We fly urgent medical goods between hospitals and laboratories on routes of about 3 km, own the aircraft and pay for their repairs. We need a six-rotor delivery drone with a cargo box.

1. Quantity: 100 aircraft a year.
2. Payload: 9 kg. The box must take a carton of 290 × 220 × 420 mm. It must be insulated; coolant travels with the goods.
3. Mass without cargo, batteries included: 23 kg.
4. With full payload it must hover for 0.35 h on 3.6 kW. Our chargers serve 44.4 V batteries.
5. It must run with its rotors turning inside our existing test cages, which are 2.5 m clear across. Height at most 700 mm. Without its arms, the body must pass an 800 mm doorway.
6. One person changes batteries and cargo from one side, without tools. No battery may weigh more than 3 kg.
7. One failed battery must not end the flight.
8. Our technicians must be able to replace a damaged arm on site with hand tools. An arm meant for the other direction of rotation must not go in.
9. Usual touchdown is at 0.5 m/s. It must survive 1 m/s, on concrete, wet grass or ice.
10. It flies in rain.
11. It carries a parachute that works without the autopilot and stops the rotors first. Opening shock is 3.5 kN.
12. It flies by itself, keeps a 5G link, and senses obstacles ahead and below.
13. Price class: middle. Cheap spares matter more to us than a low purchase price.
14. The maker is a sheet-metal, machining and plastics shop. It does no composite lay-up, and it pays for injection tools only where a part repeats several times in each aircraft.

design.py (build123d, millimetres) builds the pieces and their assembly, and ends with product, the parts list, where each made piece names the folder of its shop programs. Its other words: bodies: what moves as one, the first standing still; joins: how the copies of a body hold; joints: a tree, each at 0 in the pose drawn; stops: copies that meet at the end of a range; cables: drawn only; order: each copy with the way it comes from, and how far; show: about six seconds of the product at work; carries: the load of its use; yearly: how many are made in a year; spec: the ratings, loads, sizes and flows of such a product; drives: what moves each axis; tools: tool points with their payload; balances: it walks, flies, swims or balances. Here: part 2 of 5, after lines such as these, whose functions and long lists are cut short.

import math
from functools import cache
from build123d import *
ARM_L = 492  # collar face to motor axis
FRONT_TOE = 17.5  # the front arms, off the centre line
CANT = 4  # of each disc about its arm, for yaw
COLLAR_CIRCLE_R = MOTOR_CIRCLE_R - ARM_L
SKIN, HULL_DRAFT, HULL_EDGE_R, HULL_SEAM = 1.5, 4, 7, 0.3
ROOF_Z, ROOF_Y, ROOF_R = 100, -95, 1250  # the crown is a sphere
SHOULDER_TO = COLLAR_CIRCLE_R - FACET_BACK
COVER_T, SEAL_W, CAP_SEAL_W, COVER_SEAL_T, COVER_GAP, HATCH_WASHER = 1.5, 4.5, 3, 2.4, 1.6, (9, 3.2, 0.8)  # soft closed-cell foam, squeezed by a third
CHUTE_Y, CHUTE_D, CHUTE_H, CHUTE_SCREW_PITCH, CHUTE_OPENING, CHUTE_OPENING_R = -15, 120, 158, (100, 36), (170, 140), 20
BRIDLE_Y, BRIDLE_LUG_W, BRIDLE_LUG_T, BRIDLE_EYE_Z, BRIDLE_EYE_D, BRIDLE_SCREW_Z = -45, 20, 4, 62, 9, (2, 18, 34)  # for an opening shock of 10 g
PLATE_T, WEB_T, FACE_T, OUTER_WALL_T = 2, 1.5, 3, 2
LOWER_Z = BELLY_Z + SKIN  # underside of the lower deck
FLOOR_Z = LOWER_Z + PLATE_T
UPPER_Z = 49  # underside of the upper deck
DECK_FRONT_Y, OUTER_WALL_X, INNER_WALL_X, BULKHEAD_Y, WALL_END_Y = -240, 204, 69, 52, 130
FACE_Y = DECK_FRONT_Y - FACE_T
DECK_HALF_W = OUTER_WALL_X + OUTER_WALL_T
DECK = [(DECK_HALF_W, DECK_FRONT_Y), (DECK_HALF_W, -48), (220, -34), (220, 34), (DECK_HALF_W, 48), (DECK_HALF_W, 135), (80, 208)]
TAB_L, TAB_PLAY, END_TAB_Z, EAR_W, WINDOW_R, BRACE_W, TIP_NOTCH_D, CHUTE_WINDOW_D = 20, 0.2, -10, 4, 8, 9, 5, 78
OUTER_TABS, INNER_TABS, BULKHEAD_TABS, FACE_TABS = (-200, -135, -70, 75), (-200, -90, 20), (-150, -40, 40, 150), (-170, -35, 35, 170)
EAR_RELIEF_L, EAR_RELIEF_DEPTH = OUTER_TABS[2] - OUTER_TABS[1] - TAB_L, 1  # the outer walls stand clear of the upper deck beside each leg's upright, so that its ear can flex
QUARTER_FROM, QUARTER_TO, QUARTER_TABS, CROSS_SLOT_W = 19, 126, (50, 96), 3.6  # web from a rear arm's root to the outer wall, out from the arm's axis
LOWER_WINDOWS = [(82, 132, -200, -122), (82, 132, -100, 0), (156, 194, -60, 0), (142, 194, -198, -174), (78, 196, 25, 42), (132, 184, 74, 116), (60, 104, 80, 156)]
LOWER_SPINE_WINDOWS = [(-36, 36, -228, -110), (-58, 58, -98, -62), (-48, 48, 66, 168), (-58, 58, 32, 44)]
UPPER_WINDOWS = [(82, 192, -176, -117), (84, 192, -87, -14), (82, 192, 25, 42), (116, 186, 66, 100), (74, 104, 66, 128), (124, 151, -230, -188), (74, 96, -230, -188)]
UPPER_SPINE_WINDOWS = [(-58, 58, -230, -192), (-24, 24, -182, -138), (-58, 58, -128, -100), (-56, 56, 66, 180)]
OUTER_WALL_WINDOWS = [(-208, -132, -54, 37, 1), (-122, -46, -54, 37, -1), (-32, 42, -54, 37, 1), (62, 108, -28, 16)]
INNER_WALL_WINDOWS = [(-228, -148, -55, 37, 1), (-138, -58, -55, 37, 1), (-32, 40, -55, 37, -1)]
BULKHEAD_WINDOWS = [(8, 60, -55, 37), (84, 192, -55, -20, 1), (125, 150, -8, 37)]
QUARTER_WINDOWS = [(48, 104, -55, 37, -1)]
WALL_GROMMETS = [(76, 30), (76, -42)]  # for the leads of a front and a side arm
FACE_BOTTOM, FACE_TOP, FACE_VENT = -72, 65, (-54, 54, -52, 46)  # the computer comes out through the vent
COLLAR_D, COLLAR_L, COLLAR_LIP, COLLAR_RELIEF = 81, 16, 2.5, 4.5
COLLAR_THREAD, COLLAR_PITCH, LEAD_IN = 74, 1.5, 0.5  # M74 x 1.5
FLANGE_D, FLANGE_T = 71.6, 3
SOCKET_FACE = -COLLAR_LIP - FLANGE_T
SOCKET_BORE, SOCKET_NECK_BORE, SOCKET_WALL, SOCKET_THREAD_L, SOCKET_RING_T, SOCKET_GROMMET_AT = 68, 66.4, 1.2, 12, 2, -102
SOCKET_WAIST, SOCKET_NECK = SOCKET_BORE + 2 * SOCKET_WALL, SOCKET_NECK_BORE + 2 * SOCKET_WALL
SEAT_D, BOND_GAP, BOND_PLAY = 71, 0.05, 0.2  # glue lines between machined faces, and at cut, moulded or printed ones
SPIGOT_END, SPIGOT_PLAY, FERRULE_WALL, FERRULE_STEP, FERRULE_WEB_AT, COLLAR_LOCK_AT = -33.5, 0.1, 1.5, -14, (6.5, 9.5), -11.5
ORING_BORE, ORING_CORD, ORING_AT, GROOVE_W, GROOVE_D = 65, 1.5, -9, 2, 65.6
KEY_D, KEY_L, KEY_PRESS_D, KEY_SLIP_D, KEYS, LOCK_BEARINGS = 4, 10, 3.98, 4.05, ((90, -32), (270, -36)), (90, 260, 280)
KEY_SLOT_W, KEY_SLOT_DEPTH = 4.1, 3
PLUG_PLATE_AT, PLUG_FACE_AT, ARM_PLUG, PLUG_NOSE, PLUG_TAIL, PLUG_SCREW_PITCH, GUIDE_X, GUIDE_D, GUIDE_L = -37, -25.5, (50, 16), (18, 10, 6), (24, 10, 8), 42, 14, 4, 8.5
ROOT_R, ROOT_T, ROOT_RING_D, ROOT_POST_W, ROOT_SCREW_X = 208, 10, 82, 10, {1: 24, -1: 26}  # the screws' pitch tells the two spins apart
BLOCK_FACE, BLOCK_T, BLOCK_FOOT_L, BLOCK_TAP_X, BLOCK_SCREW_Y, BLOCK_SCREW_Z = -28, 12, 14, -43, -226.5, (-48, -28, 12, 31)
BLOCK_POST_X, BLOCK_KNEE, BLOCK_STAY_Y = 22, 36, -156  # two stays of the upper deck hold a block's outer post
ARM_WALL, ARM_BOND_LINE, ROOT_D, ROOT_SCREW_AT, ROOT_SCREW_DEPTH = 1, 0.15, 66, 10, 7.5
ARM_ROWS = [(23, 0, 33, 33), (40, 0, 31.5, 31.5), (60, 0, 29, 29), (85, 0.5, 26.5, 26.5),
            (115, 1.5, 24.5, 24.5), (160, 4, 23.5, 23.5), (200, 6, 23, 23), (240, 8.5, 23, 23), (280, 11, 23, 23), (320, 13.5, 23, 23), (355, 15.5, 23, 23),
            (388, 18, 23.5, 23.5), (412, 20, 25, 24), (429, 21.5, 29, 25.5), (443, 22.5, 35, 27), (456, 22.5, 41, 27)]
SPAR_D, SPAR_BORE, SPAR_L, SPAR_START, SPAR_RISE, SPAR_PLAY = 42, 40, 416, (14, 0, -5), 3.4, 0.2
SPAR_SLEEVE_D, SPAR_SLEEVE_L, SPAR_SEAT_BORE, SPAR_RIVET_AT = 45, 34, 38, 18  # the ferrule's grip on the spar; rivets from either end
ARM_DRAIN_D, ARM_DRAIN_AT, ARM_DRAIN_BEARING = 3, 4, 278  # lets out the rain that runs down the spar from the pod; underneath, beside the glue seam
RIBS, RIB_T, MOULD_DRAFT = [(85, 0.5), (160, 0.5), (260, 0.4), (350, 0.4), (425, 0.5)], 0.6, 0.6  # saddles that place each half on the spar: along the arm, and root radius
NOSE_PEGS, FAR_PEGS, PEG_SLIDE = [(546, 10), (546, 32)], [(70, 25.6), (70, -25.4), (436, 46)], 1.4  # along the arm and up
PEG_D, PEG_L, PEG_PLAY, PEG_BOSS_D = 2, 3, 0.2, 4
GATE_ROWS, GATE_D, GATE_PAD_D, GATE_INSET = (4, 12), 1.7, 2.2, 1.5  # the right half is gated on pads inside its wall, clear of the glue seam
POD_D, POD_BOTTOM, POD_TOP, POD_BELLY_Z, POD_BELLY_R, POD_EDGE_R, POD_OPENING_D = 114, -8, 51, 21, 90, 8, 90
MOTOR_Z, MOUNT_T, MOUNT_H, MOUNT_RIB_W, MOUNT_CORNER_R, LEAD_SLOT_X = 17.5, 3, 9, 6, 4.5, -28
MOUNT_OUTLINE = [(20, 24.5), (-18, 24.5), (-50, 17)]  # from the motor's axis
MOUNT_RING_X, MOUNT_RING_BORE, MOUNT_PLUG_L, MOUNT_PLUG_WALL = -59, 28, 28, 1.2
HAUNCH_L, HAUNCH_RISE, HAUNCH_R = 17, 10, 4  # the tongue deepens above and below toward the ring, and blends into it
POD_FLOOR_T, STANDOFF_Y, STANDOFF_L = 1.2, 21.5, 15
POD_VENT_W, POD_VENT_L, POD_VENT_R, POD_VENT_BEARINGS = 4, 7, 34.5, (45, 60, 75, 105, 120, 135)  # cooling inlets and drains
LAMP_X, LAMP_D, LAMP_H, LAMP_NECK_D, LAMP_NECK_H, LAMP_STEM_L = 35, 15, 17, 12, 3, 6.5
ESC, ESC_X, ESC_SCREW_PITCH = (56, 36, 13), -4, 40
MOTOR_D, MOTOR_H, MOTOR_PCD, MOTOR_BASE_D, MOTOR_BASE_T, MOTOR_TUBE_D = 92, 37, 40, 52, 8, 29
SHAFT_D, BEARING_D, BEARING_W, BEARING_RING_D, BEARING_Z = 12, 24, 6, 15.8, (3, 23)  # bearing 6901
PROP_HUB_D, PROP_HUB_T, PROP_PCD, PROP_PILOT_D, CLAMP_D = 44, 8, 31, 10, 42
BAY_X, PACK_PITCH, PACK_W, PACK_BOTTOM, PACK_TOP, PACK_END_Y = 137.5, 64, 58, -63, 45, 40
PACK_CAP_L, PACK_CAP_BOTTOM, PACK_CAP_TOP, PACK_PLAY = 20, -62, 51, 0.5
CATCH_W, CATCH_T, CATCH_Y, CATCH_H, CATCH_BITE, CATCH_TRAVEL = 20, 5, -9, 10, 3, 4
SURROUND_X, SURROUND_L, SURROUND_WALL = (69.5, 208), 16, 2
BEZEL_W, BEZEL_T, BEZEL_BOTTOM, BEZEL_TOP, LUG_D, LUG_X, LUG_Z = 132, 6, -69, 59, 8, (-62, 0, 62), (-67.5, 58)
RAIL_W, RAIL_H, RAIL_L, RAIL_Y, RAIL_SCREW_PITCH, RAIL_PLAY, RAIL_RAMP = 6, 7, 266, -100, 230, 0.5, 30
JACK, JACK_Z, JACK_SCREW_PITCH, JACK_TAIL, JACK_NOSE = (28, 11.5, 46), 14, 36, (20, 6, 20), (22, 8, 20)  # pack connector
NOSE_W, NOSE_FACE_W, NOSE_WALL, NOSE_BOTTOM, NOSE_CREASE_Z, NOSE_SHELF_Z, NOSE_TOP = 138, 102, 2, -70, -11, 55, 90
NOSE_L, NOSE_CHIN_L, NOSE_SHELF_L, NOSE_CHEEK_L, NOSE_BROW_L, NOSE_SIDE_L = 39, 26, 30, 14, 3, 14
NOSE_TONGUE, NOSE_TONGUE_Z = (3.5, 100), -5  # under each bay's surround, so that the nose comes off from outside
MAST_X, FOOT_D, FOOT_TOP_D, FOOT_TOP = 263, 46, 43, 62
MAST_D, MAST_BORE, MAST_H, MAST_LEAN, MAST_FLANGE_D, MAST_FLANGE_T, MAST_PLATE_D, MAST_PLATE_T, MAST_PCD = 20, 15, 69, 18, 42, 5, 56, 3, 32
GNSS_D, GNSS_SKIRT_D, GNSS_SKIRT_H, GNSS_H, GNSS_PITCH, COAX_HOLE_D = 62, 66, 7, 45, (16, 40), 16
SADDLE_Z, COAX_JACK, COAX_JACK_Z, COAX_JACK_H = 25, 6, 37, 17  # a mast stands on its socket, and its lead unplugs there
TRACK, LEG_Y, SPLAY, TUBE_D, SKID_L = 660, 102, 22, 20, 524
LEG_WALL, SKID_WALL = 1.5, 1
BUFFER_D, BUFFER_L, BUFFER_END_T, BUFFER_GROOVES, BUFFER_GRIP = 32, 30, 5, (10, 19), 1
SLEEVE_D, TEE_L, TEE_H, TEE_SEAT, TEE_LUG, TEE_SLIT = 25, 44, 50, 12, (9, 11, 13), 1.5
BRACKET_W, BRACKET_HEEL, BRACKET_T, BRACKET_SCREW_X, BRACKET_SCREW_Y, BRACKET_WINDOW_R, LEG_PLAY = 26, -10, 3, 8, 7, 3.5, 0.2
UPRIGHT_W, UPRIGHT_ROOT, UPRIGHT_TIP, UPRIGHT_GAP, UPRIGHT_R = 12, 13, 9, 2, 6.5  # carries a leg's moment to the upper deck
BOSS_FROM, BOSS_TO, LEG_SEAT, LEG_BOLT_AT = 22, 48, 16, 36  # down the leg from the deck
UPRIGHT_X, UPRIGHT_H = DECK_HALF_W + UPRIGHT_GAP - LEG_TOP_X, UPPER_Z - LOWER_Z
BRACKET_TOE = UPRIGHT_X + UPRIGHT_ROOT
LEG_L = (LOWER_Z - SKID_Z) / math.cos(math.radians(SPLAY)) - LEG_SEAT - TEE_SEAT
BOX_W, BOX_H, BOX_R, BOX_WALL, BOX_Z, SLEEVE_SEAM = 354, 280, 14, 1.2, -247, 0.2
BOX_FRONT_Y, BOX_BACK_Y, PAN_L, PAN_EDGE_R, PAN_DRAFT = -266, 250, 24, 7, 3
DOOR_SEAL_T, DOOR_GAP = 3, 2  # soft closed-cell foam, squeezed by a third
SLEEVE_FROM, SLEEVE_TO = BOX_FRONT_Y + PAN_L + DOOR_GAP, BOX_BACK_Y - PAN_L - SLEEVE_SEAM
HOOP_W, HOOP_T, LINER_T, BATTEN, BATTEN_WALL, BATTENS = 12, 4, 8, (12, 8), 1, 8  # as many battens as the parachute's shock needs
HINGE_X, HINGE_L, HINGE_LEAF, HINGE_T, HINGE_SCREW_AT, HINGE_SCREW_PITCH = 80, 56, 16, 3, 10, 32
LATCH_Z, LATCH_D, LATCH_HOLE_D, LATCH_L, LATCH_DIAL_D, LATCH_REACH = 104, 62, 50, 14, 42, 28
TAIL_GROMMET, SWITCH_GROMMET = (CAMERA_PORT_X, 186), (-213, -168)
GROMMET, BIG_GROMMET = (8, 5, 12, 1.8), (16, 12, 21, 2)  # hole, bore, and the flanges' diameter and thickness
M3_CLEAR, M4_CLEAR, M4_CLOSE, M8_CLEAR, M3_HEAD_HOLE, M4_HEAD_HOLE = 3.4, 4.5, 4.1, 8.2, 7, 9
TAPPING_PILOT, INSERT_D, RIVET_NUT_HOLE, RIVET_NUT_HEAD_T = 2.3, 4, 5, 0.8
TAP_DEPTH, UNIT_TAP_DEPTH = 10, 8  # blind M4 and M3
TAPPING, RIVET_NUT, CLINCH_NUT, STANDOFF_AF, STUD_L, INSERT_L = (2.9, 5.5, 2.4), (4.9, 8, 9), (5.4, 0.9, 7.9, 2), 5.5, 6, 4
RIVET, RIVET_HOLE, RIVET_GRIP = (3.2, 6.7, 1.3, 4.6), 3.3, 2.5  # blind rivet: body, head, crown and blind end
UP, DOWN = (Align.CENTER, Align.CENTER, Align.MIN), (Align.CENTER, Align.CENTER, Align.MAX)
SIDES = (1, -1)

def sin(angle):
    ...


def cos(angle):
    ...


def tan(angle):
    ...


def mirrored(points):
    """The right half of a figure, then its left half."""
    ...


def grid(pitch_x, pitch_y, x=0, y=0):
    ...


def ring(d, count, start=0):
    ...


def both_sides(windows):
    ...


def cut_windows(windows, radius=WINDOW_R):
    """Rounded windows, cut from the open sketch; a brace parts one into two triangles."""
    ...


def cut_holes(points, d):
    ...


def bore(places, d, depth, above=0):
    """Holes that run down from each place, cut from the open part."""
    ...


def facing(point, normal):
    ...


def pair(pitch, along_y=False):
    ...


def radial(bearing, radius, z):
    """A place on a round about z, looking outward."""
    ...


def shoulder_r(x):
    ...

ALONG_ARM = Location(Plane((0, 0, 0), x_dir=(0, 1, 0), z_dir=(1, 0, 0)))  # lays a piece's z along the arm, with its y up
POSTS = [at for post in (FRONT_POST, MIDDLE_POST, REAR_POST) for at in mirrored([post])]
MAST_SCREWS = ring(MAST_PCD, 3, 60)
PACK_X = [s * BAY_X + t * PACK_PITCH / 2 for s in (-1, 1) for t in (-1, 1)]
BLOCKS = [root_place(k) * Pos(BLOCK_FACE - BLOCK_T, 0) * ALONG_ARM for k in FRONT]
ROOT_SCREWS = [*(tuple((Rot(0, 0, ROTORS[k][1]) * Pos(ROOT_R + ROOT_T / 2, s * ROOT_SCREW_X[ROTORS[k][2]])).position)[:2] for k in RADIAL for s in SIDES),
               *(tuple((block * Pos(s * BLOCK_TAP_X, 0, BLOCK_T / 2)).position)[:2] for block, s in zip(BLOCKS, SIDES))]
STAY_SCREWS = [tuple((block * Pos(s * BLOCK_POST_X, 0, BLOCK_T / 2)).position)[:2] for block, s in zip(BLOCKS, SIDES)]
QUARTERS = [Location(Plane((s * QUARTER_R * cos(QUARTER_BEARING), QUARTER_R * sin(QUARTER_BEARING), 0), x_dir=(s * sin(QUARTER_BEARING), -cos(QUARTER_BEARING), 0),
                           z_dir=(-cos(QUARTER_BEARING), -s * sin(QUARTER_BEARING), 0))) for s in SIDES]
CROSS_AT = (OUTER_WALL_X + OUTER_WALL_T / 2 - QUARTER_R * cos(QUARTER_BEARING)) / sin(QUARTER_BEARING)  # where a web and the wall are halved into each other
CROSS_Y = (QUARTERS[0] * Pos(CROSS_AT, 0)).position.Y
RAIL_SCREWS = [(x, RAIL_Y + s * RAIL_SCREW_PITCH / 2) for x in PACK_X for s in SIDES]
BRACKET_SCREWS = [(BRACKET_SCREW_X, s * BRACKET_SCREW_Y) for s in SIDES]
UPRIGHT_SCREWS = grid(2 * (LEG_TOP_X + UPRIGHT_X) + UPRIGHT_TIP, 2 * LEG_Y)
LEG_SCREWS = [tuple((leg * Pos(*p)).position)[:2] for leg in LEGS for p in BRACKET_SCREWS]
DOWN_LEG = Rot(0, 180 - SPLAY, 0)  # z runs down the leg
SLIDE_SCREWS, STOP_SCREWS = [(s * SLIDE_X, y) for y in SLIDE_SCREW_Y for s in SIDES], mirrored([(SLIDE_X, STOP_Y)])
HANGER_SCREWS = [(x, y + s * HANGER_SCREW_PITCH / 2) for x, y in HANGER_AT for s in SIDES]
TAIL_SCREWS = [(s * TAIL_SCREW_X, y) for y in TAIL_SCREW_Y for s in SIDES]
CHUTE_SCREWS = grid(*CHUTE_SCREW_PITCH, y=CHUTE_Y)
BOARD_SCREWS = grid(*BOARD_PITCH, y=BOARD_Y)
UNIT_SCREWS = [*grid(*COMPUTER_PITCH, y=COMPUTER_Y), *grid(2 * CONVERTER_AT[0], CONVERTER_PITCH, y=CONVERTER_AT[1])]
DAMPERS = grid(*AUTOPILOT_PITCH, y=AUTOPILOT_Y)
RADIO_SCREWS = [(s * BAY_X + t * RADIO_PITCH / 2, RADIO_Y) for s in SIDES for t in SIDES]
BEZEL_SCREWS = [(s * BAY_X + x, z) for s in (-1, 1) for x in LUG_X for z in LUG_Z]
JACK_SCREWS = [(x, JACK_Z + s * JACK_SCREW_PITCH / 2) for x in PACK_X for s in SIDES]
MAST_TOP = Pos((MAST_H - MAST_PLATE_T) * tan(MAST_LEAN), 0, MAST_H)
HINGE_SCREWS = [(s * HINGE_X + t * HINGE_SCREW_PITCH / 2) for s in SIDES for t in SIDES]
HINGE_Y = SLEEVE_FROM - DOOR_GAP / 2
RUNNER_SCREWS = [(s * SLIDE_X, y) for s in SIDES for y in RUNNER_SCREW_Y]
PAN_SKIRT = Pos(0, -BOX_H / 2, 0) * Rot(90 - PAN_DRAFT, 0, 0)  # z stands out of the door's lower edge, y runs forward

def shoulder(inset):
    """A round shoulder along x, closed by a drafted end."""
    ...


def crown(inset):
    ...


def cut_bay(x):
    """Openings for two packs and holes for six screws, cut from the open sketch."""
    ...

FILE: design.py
@cache
def make_surround_right():
    """Carries the hull's face forward round a bay; its brow follows the roof."""
    left, right = SURROUND_X
    with BuildPart() as surround:
        with BuildSketch(Plane.XZ):
            with Locations((left, FACE_BOTTOM)):
                Rectangle(right - left, ROOF_Z - FACE_BOTTOM, align=Align.MIN)
        extrude(amount=SURROUND_L)
        add(Pos(0, -FACE_Y, 0) * crown(0), mode=Mode.INTERSECT)
        fillet(surround.faces().sort_by(Axis.Y)[0].edges().sort_by(Axis.Z)[-1], SURROUND_WALL)
        with BuildPart(mode=Mode.SUBTRACT):  # the brow is hollow
            with Locations((left + SURROUND_WALL, 0, BEZEL_TOP + SURROUND_WALL)):
                Box(right - left - 2 * SURROUND_WALL, SURROUND_L - SURROUND_WALL, ROOF_Z, align=(Align.MIN, Align.MAX, Align.MIN))
            add(Pos(0, -FACE_Y, 0) * crown(SURROUND_WALL), mode=Mode.INTERSECT)
        with Locations((0, 0, FACE_TOP)):  # clears the shell's brow
            Box(3 * right, 2 * NOSE_BROW_L, ROOF_Z, align=UP, mode=Mode.SUBTRACT)
        with Locations((right, 0, 0)):  # and its corner
            Box(2 * (right - DECK_HALF_W), 2 * NOSE_BROW_L, 2 * ROOF_Z, mode=Mode.SUBTRACT)
        with BuildSketch(Plane.XZ) as openings:
            Rectangle(3 * right, 2 * ROOF_Z)
            cut_bay(BAY_X)
        extrude(openings.sketch, SURROUND_L, mode=Mode.INTERSECT)
        with Locations(*((BAY_X + s * PACK_PITCH / 2, CATCH_Y, PACK_CAP_TOP) for s in SIDES)):  # keeps for the packs' catches
            Box(CATCH_W + 2, CATCH_T + 1.2, CATCH_BITE + 2, align=UP, mode=Mode.SUBTRACT)
        with Locations((NOSE_W / 2, 0, NOSE_TONGUE_Z)):  # rebate that clamps the nose's tongue
            Box(2 * NOSE_TONGUE[0] + 1, 2 * NOSE_WALL, NOSE_TONGUE[1] + 0.6, mode=Mode.SUBTRACT)
    return surround.part


def make_surround_left():
    with BuildPart() as surround:
        mirror(make_surround_right(), about=Plane.YZ)
    return surround.part


def make_bay_frame():
    with BuildPart() as frame:
        with BuildSketch():
            with Locations((0, (BEZEL_TOP + BEZEL_BOTTOM) / 2)):
                RectangleRounded(BEZEL_W - 1, BEZEL_TOP - BEZEL_BOTTOM, 3)
            with Locations(*((x, z) for x in LUG_X for z in LUG_Z)):
                RectangleRounded(LUG_D, LUG_D, 3)
            cut_bay(0)
        extrude(amount=BEZEL_T)
    return frame.part


def make_mast_foot():
    with BuildPart() as foot:
        Cone(FOOT_D / 2 + 1, FOOT_TOP_D / 2, FOOT_TOP / 2, align=DOWN)
        add(Pos(-MAST_X, 0, -FOOT_TOP) * shoulder(-2 * BOND_GAP), mode=Mode.SUBTRACT)
        Hole(MAST_BORE / 2)
        bore([Pos(*p) for p in MAST_SCREWS], M3_CLEAR, FOOT_TOP / 2)
    return foot.part


SADDLE_INSERTS = [Pos(x, y, math.sqrt((shoulder_r(MAST_X + x) - SKIN) ** 2 - (abs(y) + INSERT_D / 2) ** 2) - FOOT_TOP - 0.3) for x, y in MAST_SCREWS]


def make_mast_saddle():
    """Fills the room between a side socket and the shell, under the mast's foot."""
    on_axis_of_arm = Pos(-MAST_X, 0, -FOOT_TOP)
    with BuildPart() as saddle:
        Cylinder(MAST_FLANGE_D / 2, FOOT_TOP - SADDLE_Z, align=DOWN)
        add(on_axis_of_arm * shoulder(SKIN + 2 * BOND_GAP), mode=Mode.INTERSECT)
        with Locations(on_axis_of_arm * Rot(0, 90, 0)):
            Cylinder(SOCKET_NECK / 2 + BOND_PLAY, SHOULDER_TO, align=UP, mode=Mode.SUBTRACT)
        bore(SADDLE_INSERTS, INSERT_D, INSERT_L, 4)
        bore(SADDLE_INSERTS, M3_CLEAR, FOOT_TOP)
        with BuildSketch(Plane.YZ):  # bed of the jack, and its lead's way out to either side
            bed = COAX_JACK_Z - FOOT_TOP
            Polygon(*mirrored([(COAX_JACK / 2, bed), (MAST_FLANGE_D / 2 + 1, bed - COAX_JACK), (MAST_FLANGE_D / 2 + 1, 0)]), align=None)
        extrude(amount=COAX_JACK / 2 + BOND_PLAY, both=True, mode=Mode.SUBTRACT)
    return saddle.part


def make_mast():
    def stem(d):
        with BuildPart() as rod:
            with Locations(Rot(0, MAST_LEAN, 0)):
                Cylinder(d / 2, 3 * MAST_H)
            Box(4 * MAST_H, MAST_H, MAST_H, align=UP, mode=Mode.INTERSECT)
        return rod.part

    with BuildPart() as mast:
        add(stem(MAST_D))
        Cylinder(MAST_FLANGE_D / 2, MAST_FLANGE_T, align=UP)
        with Locations(MAST_TOP):
            Cylinder(MAST_PLATE_D / 2, MAST_PLATE_T, align=DOWN)
        add(stem(MAST_BORE), mode=Mode.SUBTRACT)
        bore([Pos(*p, MAST_FLANGE_T) for p in MAST_SCREWS], M3_CLEAR, MAST_FLANGE_T)
        bore([MAST_TOP * Pos(*p) for p in grid(*GNSS_PITCH)], M3_CLEAR, MAST_PLATE_T)
        bore([Pos(x, y, MAST_H) for x, y in MAST_SCREWS if x > 0], M3_HEAD_HOLE - 0.5, MAST_PLATE_T)  # for the driver
    return mast.part


# ---- Frame ----
def deck_sketch(windows, holes):
    slot, wall_x = TAB_L + 2 * TAB_PLAY, OUTER_WALL_X + OUTER_WALL_T / 2
    with BuildSketch() as deck:
        Polygon(*mirrored(DECK), align=None)
        fillet(deck.vertices().filter_by(lambda v: v.Y > WALL_END_Y), WINDOW_R)
        with Locations(*((x, DECK_FRONT_Y) for x in FACE_TABS)):
            Rectangle(TAB_L, 2 * FACE_T)
        for (x, y), s in zip(ROOT_SCREWS[-2:], SIDES):  # ears for the front blocks
            with Locations(Pos(x, y) * Rot(0, 0, s * FRONT_TOE) * Pos(-s * EAR_W, 0)):
                RectangleRounded(TAB_L, BLOCK_T - 1, 3)
        with Locations(*((s * wall_x, y) for s in SIDES for y in OUTER_TABS)):  # ears shut the outer walls' slots
            RectangleRounded(OUTER_WALL_T + 2 * EAR_W, TAB_L + 2 * EAR_W, 3)
            Rectangle(OUTER_WALL_T + 2 * TAB_PLAY, slot, mode=Mode.SUBTRACT)
        with Locations(*((s * (INNER_WALL_X + WEB_T / 2), y) for s in SIDES for y in INNER_TABS)):
            Rectangle(PLATE_T, slot, mode=Mode.SUBTRACT)
        with Locations(*((x, BULKHEAD_Y + WEB_T / 2) for x in BULKHEAD_TABS)):
            Rectangle(slot, PLATE_T, mode=Mode.SUBTRACT)
        with Locations(*(web * Pos(at, 0) * Rot(-90, 0, 0) for web in QUARTERS for at in QUARTER_TABS)):
            Rectangle(slot, PLATE_T, mode=Mode.SUBTRACT)
        cut_windows(windows)
        for d, points in holes.items():
            cut_holes(points, d)
    return deck.sketch


def make_lower_deck():
    holes = {M4_CLEAR: ROOT_SCREWS + CHUTE_SCREWS + LEG_SCREWS + SLIDE_SCREWS + STOP_SCREWS + HANGER_SCREWS + TAIL_SCREWS, M3_CLEAR: RAIL_SCREWS + BOARD_SCREWS + UNIT_SCREWS,
             GROMMET[2] + 2: [TAIL_GROMMET], CHUTE_WINDOW_D: [(0, CHUTE_Y)]}
    with BuildPart() as deck:
        extrude(deck_sketch(both_sides(LOWER_WINDOWS) + LOWER_SPINE_WINDOWS, holes), PLATE_T)
        with Locations(*((x, DECK_FRONT_Y) for x, z in BEZEL_SCREWS if z < 0)):  # room for the tips of the bay frames' screws
            Cylinder(TIP_NOTCH_D / 2, PLATE_T, align=UP, mode=Mode.SUBTRACT)
        with Locations(*grid(2 * DECK_HALF_W, 2 * LEG_Y)):  # and for the fillets of the leg brackets' uprights
            Box(2 * (UPRIGHT_R - UPRIGHT_GAP), UPRIGHT_W + 2, PLATE_T, align=UP, mode=Mode.SUBTRACT)
    return deck.part


def make_upper_deck():
    holes = {M4_CLEAR: ROOT_SCREWS, M3_CLEAR: RAIL_SCREWS + POSTS + DAMPERS + RADIO_SCREWS, CHUTE_D + 4: [(0, CHUTE_Y)]}
    with BuildPart() as deck:
        with BuildSketch():
            add(deck_sketch(both_sides(UPPER_WINDOWS) + UPPER_SPINE_WINDOWS, holes))
            with Locations(*UPRIGHT_SCREWS):  # ears for the leg brackets' uprights
                RectangleRounded(TAB_L, 1.5 * TAB_L, 3)
            for (x, y), foot in zip(STAY_SCREWS, ROOT_SCREWS[-2:]):
                for start in (foot, (math.copysign(OUTER_WALL_X, x), BLOCK_STAY_Y)):
                    SlotCenterPoint(((start[0] + x) / 2, (start[1] + y) / 2), (x, y), ROOT_POST_W)
            cut_holes(UPRIGHT_SCREWS + STAY_SCREWS + ROOT_SCREWS[-2:], M4_CLEAR)
            with Locations(*mirrored([(INNER_WALL_X - BRIDLE_LUG_T / 2, BRIDLE_Y)])):
                Rectangle(BRIDLE_LUG_T + 2 * TAB_PLAY, BRIDLE_LUG_W + 2 * TAB_PLAY, mode=Mode.SUBTRACT)
        extrude(amount=WEB_T)
    return deck.part


WALL_MIDDLE, WALL_H = (FLOOR_Z + UPPER_Z) / 2, UPPER_Z - FLOOR_Z


def wall_sketch(start, end, tabs, windows, holes, end_tabs=(0, 0), crossings=()):
    """A wall between the decks, with a tab into each at every place; its ends have tabs into other walls, and it has slots for theirs."""
    with BuildSketch() as wall:
        with Locations(((start + end) / 2, WALL_MIDDLE)):
            Rectangle(end - start, WALL_H)
        with Locations(*((at, WALL_MIDDLE) for at in tabs)):
            Rectangle(TAB_L, WALL_H + 2 * WEB_T)
        with Locations((start - end_tabs[0], END_TAB_Z)):
            Rectangle(end - start + sum(end_tabs), TAB_L, align=(Align.MIN, Align.CENTER))
        for at in crossings:
            with Locations((at, END_TAB_Z)):
                Rectangle(PLATE_T, TAB_L + 2 * TAB_PLAY, mode=Mode.SUBTRACT)
        cut_windows(windows)
        for d, points in holes.items():
            cut_holes(points, d)
    return wall.sketch

def make_outer_wall():
    holes = {M4_CLEAR: [(BLOCK_SCREW_Y, z) for z in BLOCK_SCREW_Z], BIG_GROMMET[0]: WALL_GROMMETS}
    with BuildPart() as wall:
        extrude(wall_sketch(DECK_FRONT_Y, WALL_END_Y, OUTER_TABS, OUTER_WALL_WINDOWS, holes, crossings=[BULKHEAD_Y + WEB_T / 2]), OUTER_WALL_T)
        with Locations((CROSS_Y, WALL_MIDDLE + TAB_PLAY)):  # halved over the quarter web
            Box(CROSS_SLOT_W, WALL_H, OUTER_WALL_T, align=(Align.CENTER, Align.MAX, Align.MIN), mode=Mode.SUBTRACT)
        with Locations(*((tab + TAB_L / 2, UPPER_Z) for tab in OUTER_TABS[1::2])):  # relieved under the upper deck's ears
            Box(EAR_RELIEF_L, EAR_RELIEF_DEPTH, OUTER_WALL_T, align=(Align.MIN, Align.MAX, Align.MIN), mode=Mode.SUBTRACT)
    return wall.part


def make_inner_wall():
    holes = {M4_CLOSE: [(BRIDLE_Y, z) for z in BRIDLE_SCREW_Z]}
    with BuildPart() as wall:
        extrude(wall_sketch(DECK_FRONT_Y, BULKHEAD_Y, INNER_TABS, INNER_WALL_WINDOWS, holes, (FACE_T - TAB_PLAY, WEB_T)), WEB_T)
    return wall.part


def make_quarter_web():
    """Leads a rear rotor's lift from its root plate to the outer wall."""
    with BuildPart() as web:
        extrude(wall_sketch(QUARTER_FROM, QUARTER_TO, QUARTER_TABS, QUARTER_WINDOWS, {SEAT_D + 1: [(0, 0)]}), WEB_T)
        with Locations((CROSS_AT, WALL_MIDDLE)):
            Box(CROSS_SLOT_W, WALL_H, WEB_T, align=(Align.CENTER, Align.MIN, Align.MIN), mode=Mode.SUBTRACT)
    return web.part


def make_bridle_lug():
    with BuildPart() as lug:
        with BuildSketch():
            with Locations((0, (BRIDLE_EYE_Z + BRIDLE_SCREW_Z[0]) / 2)):
                SlotCenterToCenter(BRIDLE_EYE_Z - BRIDLE_SCREW_Z[0], BRIDLE_LUG_W, rotation=90)
            cut_holes([(0, BRIDLE_EYE_Z)], BRIDLE_EYE_D)
            cut_holes([(0, z) for z in BRIDLE_SCREW_Z], 4)
        extrude(amount=BRIDLE_LUG_T)
    return lug.part


INNER_WALLS = [s * (INNER_WALL_X + WEB_T / 2) for s in SIDES]


def make_rear_bulkhead():
    half_w, half_h = JACK_TAIL[0] / 2 + 1, JACK_TAIL[2] / 2 + 2
    with BuildPart() as wall:
        with BuildSketch():
            add(wall_sketch(-OUTER_WALL_X, OUTER_WALL_X, BULKHEAD_TABS, both_sides(BULKHEAD_WINDOWS), {M3_CLEAR: JACK_SCREWS}, (OUTER_WALL_T, OUTER_WALL_T), INNER_WALLS))
            cut_windows([(x - half_w, x + half_w, JACK_Z - half_h, JACK_Z + half_h) for x in PACK_X], 2)
        extrude(amount=WEB_T)
    return wall.part


def make_front_bulkhead():
    half = (PACK_PITCH + PACK_W) / 2 + 1
    with BuildPart() as wall:
        with BuildSketch():
            with Locations((0, (FACE_TOP + FACE_BOTTOM) / 2)):
                RectangleRounded(2 * DECK_HALF_W, FACE_TOP - FACE_BOTTOM, 2)
            cut_windows(both_sides([(BAY_X - half, BAY_X + half, PACK_BOTTOM - 1, PACK_TOP + 1)]), 2)
            cut_windows([FACE_VENT])
            with Locations(*((x, z) for x in FACE_TABS for z in (LOWER_Z + PLATE_T / 2, UPPER_Z + WEB_T / 2))):
                Rectangle(TAB_L + 2 * TAB_PLAY, PLATE_T + 2 * TAB_PLAY, mode=Mode.SUBTRACT)
            with Locations(*((x, END_TAB_Z) for x in INNER_WALLS)):
                Rectangle(PLATE_T + TAB_PLAY, TAB_L + 2 * TAB_PLAY, mode=Mode.SUBTRACT)
            cut_holes(BEZEL_SCREWS, 3)
        extrude(amount=FACE_T)
    return wall.part


def make_pack_rail():
    """Its ends are ramps for the pack's nose."""
    with BuildPart() as rail:
        with BuildSketch(Plane.YZ):
            Trapezoid(RAIL_L, RAIL_H, RAIL_RAMP, align=(Align.CENTER, Align.MIN))
        extrude(amount=RAIL_W / 2, both=True)
        with GridLocations(0, RAIL_SCREW_PITCH, 1, 2):
            Hole(TAPPING_PILOT / 2)
    return rail.part


def deck_taps(xs, thickness):
    return [facing((x, y, thickness / 2), (0, way, 0)) for x in xs for y, way in ((UPPER_Z, 1), (FLOOR_Z, -1))]


def root_taps(spin):
    return deck_taps([s * ROOT_SCREW_X[spin] for s in SIDES], ROOT_T)


def root_locks(spin):
    return [radial(bearing + spin * CANT, ROOT_RING_D / 2, ROOT_T / 2) for bearing in LOCK_BEARINGS]


def root_plate_outline(spin):
    with BuildSketch() as outline:
        Circle(ROOT_RING_D / 2)
        with Locations(*((s * ROOT_SCREW_X[spin], WALL_MIDDLE) for s in SIDES)):
            Rectangle(ROOT_POST_W, WALL_H)
        fillet(outline.vertices().filter_by(lambda v: FLOOR_Z + 1 < v.Y < UPPER_Z - 1 and abs(v.Y) > 1), 4)
    return outline.sketch


def make_root_plate(spin):
    with BuildPart() as plate:
        extrude(root_plate_outline(spin), ROOT_T)
        with Locations((0, 0, ROOT_T)):
            CounterSinkHole(SEAT_D / 2, SEAT_D / 2 + LEAD_IN, counter_sink_angle=90)
        bore(root_taps(spin), 4, TAP_DEPTH)
        bore(root_locks(spin), KEY_PRESS_D, KEY_L, 1)
    return plate.part


BLOCK_WALL = BLOCKS[0].inverse() * Pos(DECK_HALF_W, BLOCK_SCREW_Y)
BLOCK_TAPS = [BLOCK_WALL * facing((0, 0, z), (-1, 0, 0)) for z in BLOCK_SCREW_Z]
BLOCK_DECK_TAPS = deck_taps([BLOCK_TAP_X, BLOCK_POST_X], BLOCK_T)[:3]
BLOCK_KEYS = [radial(bearing + CANT, ROOT_RING_D / 2, at - BLOCK_FACE + BLOCK_T) for bearing, at in KEYS]


def front_block_outline():
    foot = BLOCK_WALL.position.X
    with BuildSketch() as outline:
        Circle(ROOT_RING_D / 2)
        Polygon((0, ROOT_RING_D / 2), (foot + BLOCK_FOOT_L, UPPER_Z), (foot - 4, UPPER_Z), (foot - 4, FLOOR_Z), (foot + BLOCK_FOOT_L, FLOOR_Z),
                (-BLOCK_KNEE, -BLOCK_KNEE), (0, -ROOT_RING_D / 2), align=None)
        with Locations((BLOCK_POST_X, UPPER_Z)):
            Rectangle(ROOT_POST_W, UPPER_Z, align=(Align.CENTER, Align.MAX))
        fillet(outline.vertices().filter_by(lambda v: 1 < v.X and 1 < v.Y < UPPER_Z - 1), 4)
    return outline.sketch


@cache
def make_front_block():
    """Stands between the decks, screwed to both and to the outer wall."""
    with BuildPart() as block:
        extrude(front_block_outline(), BLOCK_T)
        split(bisect_by=Plane(BLOCK_TAPS[0]), keep=Keep.BOTTOM)
        with Locations((0, 0, BLOCK_T)):
            CounterSinkHole(SEAT_D / 2, SEAT_D / 2 + LEAD_IN, counter_sink_angle=90)
        bore(BLOCK_TAPS + BLOCK_DECK_TAPS, 4, TAP_DEPTH)
        bore(BLOCK_KEYS, KEY_PRESS_D, KEY_L, 2)
    return block.part


def make_left_front_block():
    with BuildPart() as block:
        mirror(make_front_block(), about=Plane.YZ)
    return block.part


LONG_SEAT, SHORT_SEAT = (ROOT_R + ROOT_T - COLLAR_CIRCLE_R, ROOT_T), (BLOCK_FACE, BLOCK_T)  # shoulder and length
KEY_BAND = (BLOCK_FACE, BLOCK_FACE - BLOCK_T)  # a long socket is thick where a short one has its block
SOCKET_KEYS = [radial(bearing, COLLAR_THREAD / 2, at) for bearing, at in KEYS]
SOCKET_LOCKS = [radial(bearing, ROOT_RING_D / 2, LONG_SEAT[0] - ROOT_T / 2) for bearing in LOCK_BEARINGS]
LEAD_HOLE = radial(270, SOCKET_NECK / 2, SOCKET_GROMMET_AT)  # a side arm's leads leave here, outside the bay; in a rear socket it is a drain
LONG_HOLES = [(SOCKET_KEYS, KEY_PRESS_D), (SOCKET_LOCKS, KEY_SLIP_D), ([LEAD_HOLE], BIG_GROMMET[0])]
SHORT_HOLES = [(SOCKET_KEYS, KEY_SLIP_D)]


def socket(shoulder_at, seat_l, holes):
    inner, thread, waist, seat, end = SOCKET_BORE / 2, COLLAR_THREAD / 2, SOCKET_WAIST / 2, SEAT_D / 2 - BOND_GAP, shoulder_at - seat_l
    (near, far), ring_at = KEY_BAND, shoulder_at + SOCKET_RING_T
    neck = [(SOCKET_NECK / 2, ring_at), (SOCKET_NECK / 2, far), (thread, far), (thread, near), (waist, near)] if shoulder_at < far else [(waist, ring_at)]
    with BuildPart() as tube:
        with BuildSketch(Plane.XZ):
            Polygon((inner + LEAD_IN, SOCKET_FACE), (inner, SOCKET_FACE - 1), (inner, PLUG_PLATE_AT), (SOCKET_NECK_BORE / 2, PLUG_PLATE_AT), (SOCKET_NECK_BORE / 2, end),
                    (seat - LEAD_IN, end), (seat, end + LEAD_IN), (seat, shoulder_at), (thread, shoulder_at), (thread, ring_at), *neck,
                    (waist, SOCKET_FACE - SOCKET_THREAD_L), (thread, SOCKET_FACE - SOCKET_THREAD_L), (thread, SOCKET_FACE - 1), (thread - 1, SOCKET_FACE), align=None)
        revolve(axis=Axis.Z)
        for places, d in holes:
            bore(places, d, KEY_L, 1)
    return tube.part


def make_long_socket():
    return socket(*LONG_SEAT, LONG_HOLES)


def make_short_socket():
    return socket(*SHORT_SEAT, SHORT_HOLES)


def connector_plate(d):
    with BuildSketch() as plate:
        Circle(d / 2 - BOND_PLAY)
        Rectangle(PLUG_TAIL[0] + 2 * BOND_PLAY, PLUG_TAIL[1] + 2 * BOND_PLAY, mode=Mode.SUBTRACT)
        cut_holes(pair(PLUG_SCREW_PITCH), M3_CLEAR)
    return plate.sketch


def make_plug_plate():
    """Shuts a socket, and carries the hull's half of the connector. Either notch takes the lower key."""
    with BuildPart() as plate:
        with BuildSketch():
            add(connector_plate(SOCKET_BORE))
            with Locations(*pair(COLLAR_THREAD, True)):
                Rectangle(KEY_D + BOND_PLAY, 2 * KEY_L + 1, mode=Mode.SUBTRACT)
        extrude(amount=PLATE_T)
    return plate.part


# ---- Arms ----
FERRULE_D, FERRULE_BORE = ROOT_D - 2 * ARM_WALL - 2 * BOND_PLAY, SOCKET_BORE - 2 * FERRULE_WALL
COLLAR_LOCK = facing((0, -COLLAR_THREAD / 2, COLLAR_LOCK_AT), (0, -1, 0))  # its tip, on the socket's thread
ROOT_SCREW_PLACES = [facing((s * ROOT_D / 2, 0, ROOT_SCREW_AT), (s, 0, 0)) for s in SIDES]
ARM_DRAIN = radial(ARM_DRAIN_BEARING, ROOT_D / 2, ARM_DRAIN_AT)  # through the left half and the ferrule
SPAR = Pos(*SPAR_START) * Rot(0, -SPAR_RISE, 0) * ALONG_ARM  # in the arm's frame; z runs along it from its inner end
FERRULE_SPAR, MOUNT_SPAR = ALONG_ARM.inverse() * SPAR, Pos(-ARM_L, 0, -MOTOR_Z) * SPAR * Pos(0, 0, SPAR_L)
SLEEVE_RIVETS = [radial(bearing, SPAR_SLEEVE_D / 2, SPAR_RIVET_AT) for bearing in (0, 180)]
PLUG_RIVETS = [radial(bearing, SPAR_D / 2, -SPAR_RIVET_AT) for bearing in (0, 180)]  # from the spar's outer end


def make_collar():
    outer, thread, lip, relief = COLLAR_D / 2, COLLAR_THREAD / 2, ROOT_D / 2 + 0.3, -COLLAR_LIP - COLLAR_RELIEF
    with BuildPart() as collar:
        with BuildSketch(Plane.XZ):
            Polygon((lip, 0), (lip, -COLLAR_LIP), (thread + 0.3, -COLLAR_LIP), (thread + 0.3, relief), (thread, relief), (thread, LEAD_IN - COLLAR_L), (thread + LEAD_IN, -COLLAR_L),
                    (outer - 1, -COLLAR_L), (outer, 1 - COLLAR_L), (outer, -1), (outer - 1, 0), align=None)
        revolve(axis=Axis.Z)
        bore([COLLAR_LOCK], 3, 1, outer - thread + 1)
    return collar.part


def make_ferrule():
    """The arm's spigot; a web joins it to the sleeve that grips the spar."""
    spigot, plug, groove, wide = (SOCKET_BORE - SPIGOT_PLAY) / 2, FERRULE_D / 2, GROOVE_D / 2, FERRULE_BORE / 2
    narrow, end = plug - FERRULE_WALL, SPAR_START[0] + SPAR_SLEEVE_L
    with BuildPart() as ferrule:
        with BuildSketch(Plane.XZ):
            Polygon((wide, SPIGOT_END), (spigot - LEAD_IN, SPIGOT_END), (spigot, SPIGOT_END + LEAD_IN), (spigot, ORING_AT - GROOVE_W / 2), (groove, ORING_AT - GROOVE_W / 2),
                    (groove, ORING_AT + GROOVE_W / 2), (spigot, ORING_AT + GROOVE_W / 2), (spigot, SOCKET_FACE), (FLANGE_D / 2, SOCKET_FACE), (FLANGE_D / 2, -COLLAR_LIP),
                    (ROOT_D / 2, -COLLAR_LIP), (ROOT_D / 2, 0), (plug, 0), (plug, end), (0, end), (0, FERRULE_WEB_AT[1]), (SPAR_SEAT_BORE / 2, FERRULE_WEB_AT[1]),
                    (narrow, FERRULE_WEB_AT[0]), (narrow, -COLLAR_LIP), (wide - 1, -COLLAR_LIP - 1), (wide - 1, FERRULE_STEP), (wide, FERRULE_STEP), align=None)
        revolve(axis=Axis.Z)
        split(bisect_by=Plane(FERRULE_SPAR), keep=Keep.BOTTOM)
        with Locations(FERRULE_SPAR):
            Cylinder(SPAR_SLEEVE_D / 2, SPAR_SLEEVE_L, align=UP)
        with Locations(FERRULE_SPAR * Pos(0, 0, SPAR_SLEEVE_L)):
            CounterSinkHole((SPAR_D + SPAR_PLAY) / 2, (SPAR_D + SPAR_PLAY) / 2 + LEAD_IN, SPAR_SLEEVE_L, 90)
        bore([FERRULE_SPAR], SPAR_SEAT_BORE, SPAR_START[0])
        with BuildSketch(Plane.XZ.offset(-spigot)):  # slot for the socket's key and the arm plate's tab
            with Locations((0, SPIGOT_END)):
                SlotCenterToCenter(2 * (FERRULE_STEP - SPIGOT_END), KEY_SLOT_W, rotation=90)
        extrude(amount=KEY_SLOT_DEPTH, mode=Mode.SUBTRACT)
        bore(ROOT_SCREW_PLACES, 3, ROOT_SCREW_DEPTH)
        bore([FERRULE_SPAR * place for place in SLEEVE_RIVETS], RIVET_HOLE, 3)
        bore([ARM_DRAIN], ARM_DRAIN_D, 4)
    return ferrule.part


def make_arm_plate():
    """Lies on the ferrule's step, and carries the arm's half of the connector."""
    with BuildPart() as plate:
        with BuildSketch():
            add(connector_plate(FERRULE_BORE))
            with Locations((0, SOCKET_BORE / 2 - LEAD_IN)):
                Rectangle(KEY_D - BOND_PLAY, KEY_D, align=(Align.CENTER, Align.MAX))
        extrude(amount=PLATE_T)
    return plate.part


def make_spar():
    with BuildPart() as spar:
        Cylinder(SPAR_D / 2, SPAR_L, align=UP)
        Hole(SPAR_BORE / 2)
        bore([*SLEEVE_RIVETS, *(Pos(0, 0, SPAR_L) * place for place in PLUG_RIVETS)], RIVET_HOLE, 5)
    return spar.part


@cache
def arm_body(inset):
    """Arm and pod as one solid; with an inset, the room inside them, which is open at the root and above and below the pod."""
    with BuildPart() as body:
        for (x, z, half_w, half_h), (x0, _, w0, _) in zip(ARM_ROWS, [ARM_ROWS[1], *ARM_ROWS]):
            flare = math.hypot(1, (half_w - w0) / (x - x0)) if half_w > half_h else 1
            with BuildSketch(Plane((x, 0, z), x_dir=(0, -1, 0), z_dir=(1, 0, 0))):
                Ellipse(half_w - inset * flare, half_h - inset)
        loft()
        extrude(body.faces().sort_by(Axis.X)[0], ARM_ROWS[0][0] - BOND_PLAY)
        with BuildSketch(Plane((ARM_L, 0, 0), x_dir=(0, -1, 0), z_dir=(-1, 0, 0))) as section:
            with Locations((POD_D / 2 - POD_BELLY_R, POD_BELLY_Z)):
                Circle(POD_BELLY_R - inset)
            with Locations((0, POD_BOTTOM + inset)):
                Rectangle(POD_D, POD_TOP - POD_BOTTOM - inset, align=Align.MIN, mode=Mode.INTERSECT)
            fillet(section.vertices().group_by(Axis.Y)[0].sort_by(Axis.X)[-1], POD_EDGE_R - inset)
            if inset:
                with Locations((0, POD_BOTTOM)):
                    Rectangle(POD_OPENING_D / 2, 2 * inset, align=Align.MIN)
        revolve(axis=Axis((ARM_L, 0, 0), (0, 0, 1)))
    return body.part


PARTING = Plane.XZ.offset(-ARM_BOND_LINE / 2)  # the left half's glue face; z points to the right half
# along the arm, up, and the way to the wall: two under the arm's top, one in the pod's nose
GATES = [*((x, z + half_h - ARM_WALL - GATE_INSET, 90) for x, z, _, half_h in (ARM_ROWS[row] for row in GATE_ROWS)), (ARM_L + POD_D / 2 - ARM_WALL - GATE_INSET, POD_BELLY_Z, 0)]


def peg_seats(d):
    """Round at the pod's nose, and long at the far pegs."""
    with BuildSketch(PARTING) as seats:
        with Locations(*NOSE_PEGS):
            Circle(d / 2)
        with Locations(*FAR_PEGS):
            SlotCenterToCenter(PEG_SLIDE, d)
    return seats.sketch


def gate_pads(d):
    with BuildSketch(PARTING) as pads:
        for x, z, way in GATES:
            with Locations(Pos(x, z) * Rot(0, 0, way) * Pos(GATE_INSET, 0)):
                SlotCenterToCenter(2 * GATE_INSET, d)
    return pads.sketch


def drafted(outlines, d, depth, growth):
    """Runs from the glue face into the half, and grows across by that much."""
    with BuildPart() as posts:
        for near, far in zip(outlines(d).faces(), outlines(d + growth).faces()):
            loft([near, Pos(0, depth, 0) * far], ruled=True)
    return posts.part


@cache
def ribbed_room():
    """The left half's room, less its saddles."""
    reach = POD_D / 2 + 5
    taper = reach * tan(MOULD_DRAFT)
    with BuildPart() as room:
        add(arm_body(ARM_WALL))
        split(bisect_by=Plane.XZ, keep=Keep.BOTTOM)
        with BuildPart(mode=Mode.SUBTRACT):
            with BuildSketch():
                for x, _ in RIBS:
                    Polygon((x - RIB_T / 2, 0), (x + RIB_T / 2, 0), (x + RIB_T / 2 + taper, reach), (x - RIB_T / 2 - taper, reach), align=None)
            extrude(amount=reach, both=True)
            bore([SPAR * Pos(0, 0, SPAR_L)], SPAR_D + 2 * BOND_PLAY, SPAR_L)
        for x, radius in RIBS:
            fillet(room.edges().filter_by(GeomType.BSPLINE).filter_by_position(Axis.X, x - 1, x + 1).filter_by(lambda e: e.length > SPAR_D), radius)
    return room.part


@cache
def arm_room(side):
    """A half's room as it would lie on the left, less the bosses for the pegs and the right half's gate pads."""
    depth = POD_D / 2
    growth = 2 * depth * tan(MOULD_DRAFT)
    with BuildPart() as room:
        add(ribbed_room())
        add(drafted(peg_seats, PEG_BOSS_D, depth, growth), mode=Mode.SUBTRACT)
        if side < 0:
            add(drafted(gate_pads, GATE_PAD_D, depth, growth), mode=Mode.SUBTRACT)
    return room.part


def pegs(side):
    """The left half's pegs, or the holes and slots for them as they would lie in the left half."""
    if side < 0:
        return drafted(peg_seats, PEG_D + PEG_PLAY, PEG_L + LEAD_IN, -PEG_PLAY)
    with BuildPart() as pins:
        with Locations(*(PARTING.location * Pos(*at) for at in NOSE_PEGS + FAR_PEGS)):
            Cone(PEG_D / 2, (PEG_D - PEG_PLAY) / 2, PEG_L, align=UP)
    return pins.part


def root_screw_slot():
    with BuildPart() as slot:
        with BuildSketch(Plane.XZ.offset(-ROOT_D / 2)):
            with Locations((ROOT_SCREW_AT, 0)):
                SlotCenterToCenter(PEG_SLIDE / 2, M3_CLEAR)
        extrude(amount=2 * ARM_WALL, both=True)
    return slot.part


def plain_arm_half(side):
    with BuildPart() as half:
        add(arm_body(0))
        split(bisect_by=PARTING, keep=Keep.BOTTOM)
        add(arm_room(side), mode=Mode.SUBTRACT)
        add(root_screw_slot(), mode=Mode.SUBTRACT)
    return half.part


def make_arm_left():
    with BuildPart() as half:
        add(plain_arm_half(1))
        add(pegs(1))
        bore([ALONG_ARM * ARM_DRAIN], ARM_DRAIN_D, 2 * ARM_WALL, 1)
    return half.part


def make_arm_right():
    with BuildPart() as half:
        add(plain_arm_half(-1))
        add(pegs(-1), mode=Mode.SUBTRACT)
        mirror(about=Plane.XZ, mode=Mode.REPLACE)
    return half.part


def mount_outline(inset=0):
    """Plan of the motor mount's tongue, which flares into the ring; with an inset, of the pocket between its ribs, which is open at the tip."""
    half = [(x + 2 * inset * (x > 0), y - inset) for x, y in [*MOUNT_OUTLINE, (MOUNT_RING_X, MOUNT_OUTLINE[-1][1])]]
    if not inset:
        half += [(x, SPAR_D / 2 + 1) for x in (MOUNT_RING_X, MOUNT_RING_X - 1)]
    with BuildSketch() as outline:
        Polygon(*half, *((x, -y) for x, y in reversed(half)), align=None)
        fillet(outline.vertices().filter_by(lambda v: v.X > MOUNT_RING_X + 1 or abs(v.Y) < SPAR_D / 2), MOUNT_CORNER_R)
    return outline.sketch


def mount_side():
    """Side view of the tongue, with a slice of the ring."""
    half = [(MOUNT_OUTLINE[0][0] + 1, 0), (MOUNT_RING_X + HAUNCH_L, 0), (MOUNT_RING_X, HAUNCH_L * tan(HAUNCH_RISE)), *((x, 2 * HAUNCH_R) for x in (MOUNT_RING_X, MOUNT_RING_X - 2))]
    with BuildSketch() as side:
        Polygon(*half, *((x, -MOUNT_H - z) for x, z in reversed(half)), align=None)
        fillet(side.vertices().filter_by(lambda v: v.X < 0 and abs(v.Y + MOUNT_H / 2) < MOUNT_H), HAUNCH_R)
    return side.sketch


def lead_slot():
    with BuildSketch() as slot:
        with Locations((MOUNT_RING_X, 0)):
            RectangleRounded(LEAD_SLOT_X - MOUNT_RING_X, 2 * (MOUNT_OUTLINE[-1][1] - MOUNT_RIB_W), MOUNT_CORNER_R, align=(Align.MIN, Align.CENTER))
    return slot.sketch


def make_motor_mount():
    """A plug in the spar's end, and a ribbed tongue whose top is the motor's seat."""
    plug_d = SPAR_BORE - SPAR_PLAY
    with BuildPart() as mount:
        with Locations(MOUNT_SPAR):
            Cylinder(plug_d / 2, MOUNT_PLUG_L, align=DOWN)
            chamfer(mount.edges().filter_by(GeomType.CIRCLE).sort_by(Axis.X)[0], LEAD_IN)
            Cylinder(MOUNT_OUTLINE[0][1], MOUNT_H, align=UP)
        split(bisect_by=Plane.YZ.offset(MOUNT_RING_X), keep=Keep.BOTTOM)
        with BuildPart():
            extrude(Plane.XZ * mount_side(), SPAR_D, both=True)
            extrude(mount_outline(), 2 * MOUNT_H, both=True, mode=Mode.INTERSECT)
        add(MOUNT_SPAR * sleeve(2 * SPAR_D, SPAR_D, MOUNT_H), mode=Mode.SUBTRACT)  # the ring and the tongue's root are flush with the spar
        extrude(Pos(0, 0, -MOUNT_T) * mount_outline(MOUNT_RIB_W), -2 * MOUNT_H, mode=Mode.SUBTRACT)
        extrude(lead_slot(), 2 * MOUNT_H, both=True, mode=Mode.SUBTRACT)
        bore([MOUNT_SPAR], plug_d - 2 * MOUNT_PLUG_WALL, MOUNT_PLUG_L)
        bore([MOUNT_SPAR], MOUNT_RING_BORE, 1, MOUNT_H)
        bore([MOUNT_SPAR * place for place in PLUG_RIVETS], RIVET_HOLE, 4)
        bore([Pos()], BEARING_D, MOUNT_H)
        bore([Pos(*p) for p in ring(MOTOR_PCD, 4, 45)], M4_CLEAR, MOUNT_T)
        bore([Pos(*p) for p in pair(2 * STANDOFF_Y, True)], 3, MOUNT_H)
    return mount.part


ESC_SCREWS = [(ESC_X + s * ESC_SCREW_PITCH / 2, 0) for s in SIDES]


def make_pod_floor():
    with BuildPart() as floor:
        with BuildSketch():
            Circle(POD_OPENING_D / 2 - 0.3)
            cut_holes(ESC_SCREWS + [(0, s * STANDOFF_Y) for s in SIDES], M3_CLEAR)
            cut_holes([(LAMP_X, 0)], M8_CLEAR)
            for bearing in POD_VENT_BEARINGS:
                for s in SIDES:
                    with Locations(Rot(0, 0, s * bearing) * Pos(POD_VENT_R, 0)):
                        SlotCenterToCenter(POD_VENT_L, POD_VENT_W, mode=Mode.SUBTRACT)
        extrude(amount=POD_FLOOR_T)
    return floor.part


def make_prop_clamp():
    with BuildPart() as clamp:
        with BuildSketch():
            Circle(CLAMP_D / 2)
            cut_holes([(0, 0)], PROP_PILOT_D + 0.4)
            cut_holes(ring(PROP_PCD, 4, 45), M4_CLEAR)
        extrude(amount=PLATE_T)
    return clamp.part


# ---- Landing gear ----
BRACKET_TAPS = [*(Pos(*p) for p in BRACKET_SCREWS), Pos(UPRIGHT_X + UPRIGHT_TIP / 2, 0, UPRIGHT_H)]
LEG_BOLT = DOWN_LEG * Pos(0, -SLEEVE_D / 2, LEG_BOLT_AT) * Rot(90, 0, 0)  # under its head; it crosses the leg where bending leaves it unstressed
TEE_SCREW = Pos(-SLEEVE_D / 2 - TEE_LUG[0] / 2 + 1, -TEE_LUG[1] / 2, TEE_H - TEE_LUG[2] / 2 - 1) * Rot(90, 0, 0)


def bracket_outline(end):
    """Side view of a leg bracket, down to that far along the leg."""
    def on_leg(along, across):
        return along * sin(SPLAY) + across * cos(SPLAY), across * sin(SPLAY) - along * cos(SPLAY)

    half = BRACKET_W / 2
    with BuildSketch() as outline:
        Polygon((BRACKET_TOE, -BRACKET_T), (BRACKET_TOE, 0), (UPRIGHT_X + UPRIGHT_TIP, UPRIGHT_H), (UPRIGHT_X, UPRIGHT_H), (UPRIGHT_X, 0), (BRACKET_HEEL, 0),
                on_leg(BOSS_FROM - 4, -half), on_leg(end, -half), on_leg(end, half), on_leg(BOSS_FROM - 7, half), align=None)
        for hollow in ((UPRIGHT_X, 0), on_leg(BOSS_FROM - 7, half)):
            fillet(outline.vertices().sort_by_distance((*hollow, 0))[0], UPRIGHT_R)
    return outline.sketch


def make_leg_bracket():
    with BuildPart() as bracket:
        extrude(Plane.XZ * bracket_outline(BOSS_FROM), BRACKET_W / 2, both=True)
        with GridLocations(0, BRACKET_W + UPRIGHT_W, 1, 2):  # the upright is narrower than the body
            Box(3 * BRACKET_TOE, BRACKET_W, UPRIGHT_H, align=UP, mode=Mode.SUBTRACT)
        with Locations(DOWN_LEG * Pos(0, 0, BOSS_FROM)):
            Cylinder(SLEEVE_D / 2, BOSS_TO - BOSS_FROM, align=UP)
        with Locations(DOWN_LEG * Pos(0, 0, BOSS_TO)):
            CounterSinkHole((TUBE_D + LEG_PLAY) / 2, (TUBE_D + LEG_PLAY) / 2 + LEAD_IN, BOSS_TO - LEG_SEAT, 90)
        bore(BRACKET_TAPS, 4, TAP_DEPTH)
        bore([LEG_BOLT], M4_CLOSE, SLEEVE_D + 1, 1)
    return bracket.part


def make_leg():
    with BuildPart() as leg:
        Cylinder(TUBE_D / 2, LEG_L, align=UP)
        Hole(TUBE_D / 2 - LEG_WALL)
        bore([Pos(0, 0, LEG_BOLT_AT - LEG_SEAT) * Rot(90, 0, 0)], M4_CLEAR, TUBE_D, TUBE_D)
    return leg.part


def make_skid():
    with BuildPart() as skid:
        Cylinder(TUBE_D / 2, SKID_L)
        Hole(TUBE_D / 2 - SKID_WALL)
    return skid.part

def make_tee():
    """The skid runs along y, the leg along z; the clamp lug faces inboard."""
    with BuildPart() as tee:
        Cylinder(SLEEVE_D / 2, TEE_L, rotation=(90, 0, 0))
        chamfer(tee.edges().filter_by(GeomType.CIRCLE), 1)
        Cylinder(SLEEVE_D / 2 - 0.2, TEE_H, align=UP, rotation=(0, 0, 90))
        with Locations((TEE_SCREW.position.X + 1.5, 0, TEE_SCREW.position.Z)):
            Box(TEE_LUG[0] + 3, *TEE_LUG[1:])
        Cylinder(TUBE_D / 2 + BOND_PLAY, TEE_L, rotation=(90, 0, 0), mode=Mode.SUBTRACT)
        with Locations((0, 0, TEE_H)):
            CounterSinkHole(TUBE_D / 2, TUBE_D / 2 + LEAD_IN, TEE_H - TEE_SEAT, 90)
        with Locations((-SLEEVE_D / 2, 0, TEE_H)):
            Box(SLEEVE_D, TEE_SLIT, TEE_H / 2 + 3, align=DOWN, mode=Mode.SUBTRACT)
        bore([TEE_SCREW], M3_CLEAR, TEE_LUG[1])
    return tee.part


@cache
def buffer_outside():
    with BuildPart() as outside:
        Cylinder(BUFFER_D / 2, BUFFER_L, align=UP)
        fillet(outside.edges().sort_by(Axis.Z)[0], 4)
        fillet(outside.edges().sort_by(Axis.Z)[-1], 2)
        with Locations(*((0, 0, z) for z in BUFFER_GROOVES)):
            Torus(BUFFER_D / 2 + 0.5, 1.8, mode=Mode.SUBTRACT)
    return outside.part


def make_buffer():
    with BuildPart() as buffer:
        add(buffer_outside())
        bore([Pos(0, 0, BUFFER_L)], TUBE_D - BUFFER_GRIP, BUFFER_L - BUFFER_END_T)
    return buffer.part


# ---- Cargo box: x across, z up from the box's middle, y as on the aircraft ----
def make_box_sleeve():
    with BuildPart() as sleeve:
        with BuildSketch(Plane.XZ.offset(-SLEEVE_TO)):
            RectangleRounded(BOX_W, BOX_H, BOX_R)
            RectangleRounded(BOX_W - 2 * BOX_WALL, BOX_H - 2 * BOX_WALL, BOX_R - BOX_WALL, mode=Mode.SUBTRACT)
            with Locations((0, BOX_H / 2)):
                Rectangle(SLEEVE_SEAM, 4 * BOX_WALL, mode=Mode.SUBTRACT)
        extrude(amount=SLEEVE_TO - SLEEVE_FROM)
        bore([Pos(*p, BOX_H / 2) for p in RUNNER_SCREWS], M3_CLEAR, 3)
        bore([Pos(x, HINGE_Y + HINGE_SCREW_AT, 3 - BOX_H / 2) for x in HINGE_SCREWS], M3_CLEAR, 3)
    return sleeve.part


@cache
def pan(inset, skirt=0):
    """Solid form of the door and the box's back: rim at z = 0, face at PAN_L."""
    with BuildPart() as form:
        with Locations((0, 0, -skirt)):
            Box(BOX_W - 2 * inset, BOX_H - 2 * inset, PAN_L - inset + skirt, align=UP)
        draft(form.faces().filter_by(Axis.Z, reverse=True), Plane.XY, PAN_DRAFT)
        fillet(form.edges().filter_by(lambda e: e.bounding_box().size.Z > 1), BOX_R - inset)
        fillet(form.faces().sort_by(Axis.Z)[-1].edges(), PAN_EDGE_R - inset)
    return form.part


def make_box_back():
    with BuildPart() as back:
        add(pan(0))
        add(pan(BOX_WALL), mode=Mode.SUBTRACT)
    return back.part


DOOR_HINGE_HOLES = [PAN_SKIRT * Pos(x, HINGE_SCREW_AT - DOOR_GAP / 2) for x in HINGE_SCREWS]


def make_box_door():
    with BuildPart() as door:
        add(make_box_back())
        bore([Pos(0, LATCH_Z, PAN_L)], LATCH_HOLE_D + 0.5, BOX_WALL + 0.1, 1)
        bore(DOOR_HINGE_HOLES, M3_CLEAR, 3, 1)
    return door.part


def box_ring(inset, width, thickness):
    with BuildPart() as band:
        with BuildSketch():
            RectangleRounded(BOX_W - 2 * inset, BOX_H - 2 * inset, BOX_R - inset)
            RectangleRounded(BOX_W - 2 * (inset + width), BOX_H - 2 * (inset + width), max(BOX_R - inset - width, 5), mode=Mode.SUBTRACT)
        extrude(amount=thickness)
    return band.part


def make_box_hoop():
    return box_ring(BOX_WALL + 2 * BOND_GAP, HOOP_W, HOOP_T)


def make_door_seal():
    return box_ring(0, BOX_WALL + SEAL_W, DOOR_SEAL_T)


def liner(width, length):
    with BuildPart() as panel:
        Box(width, length, LINER_T, align=UP)
    return panel.part
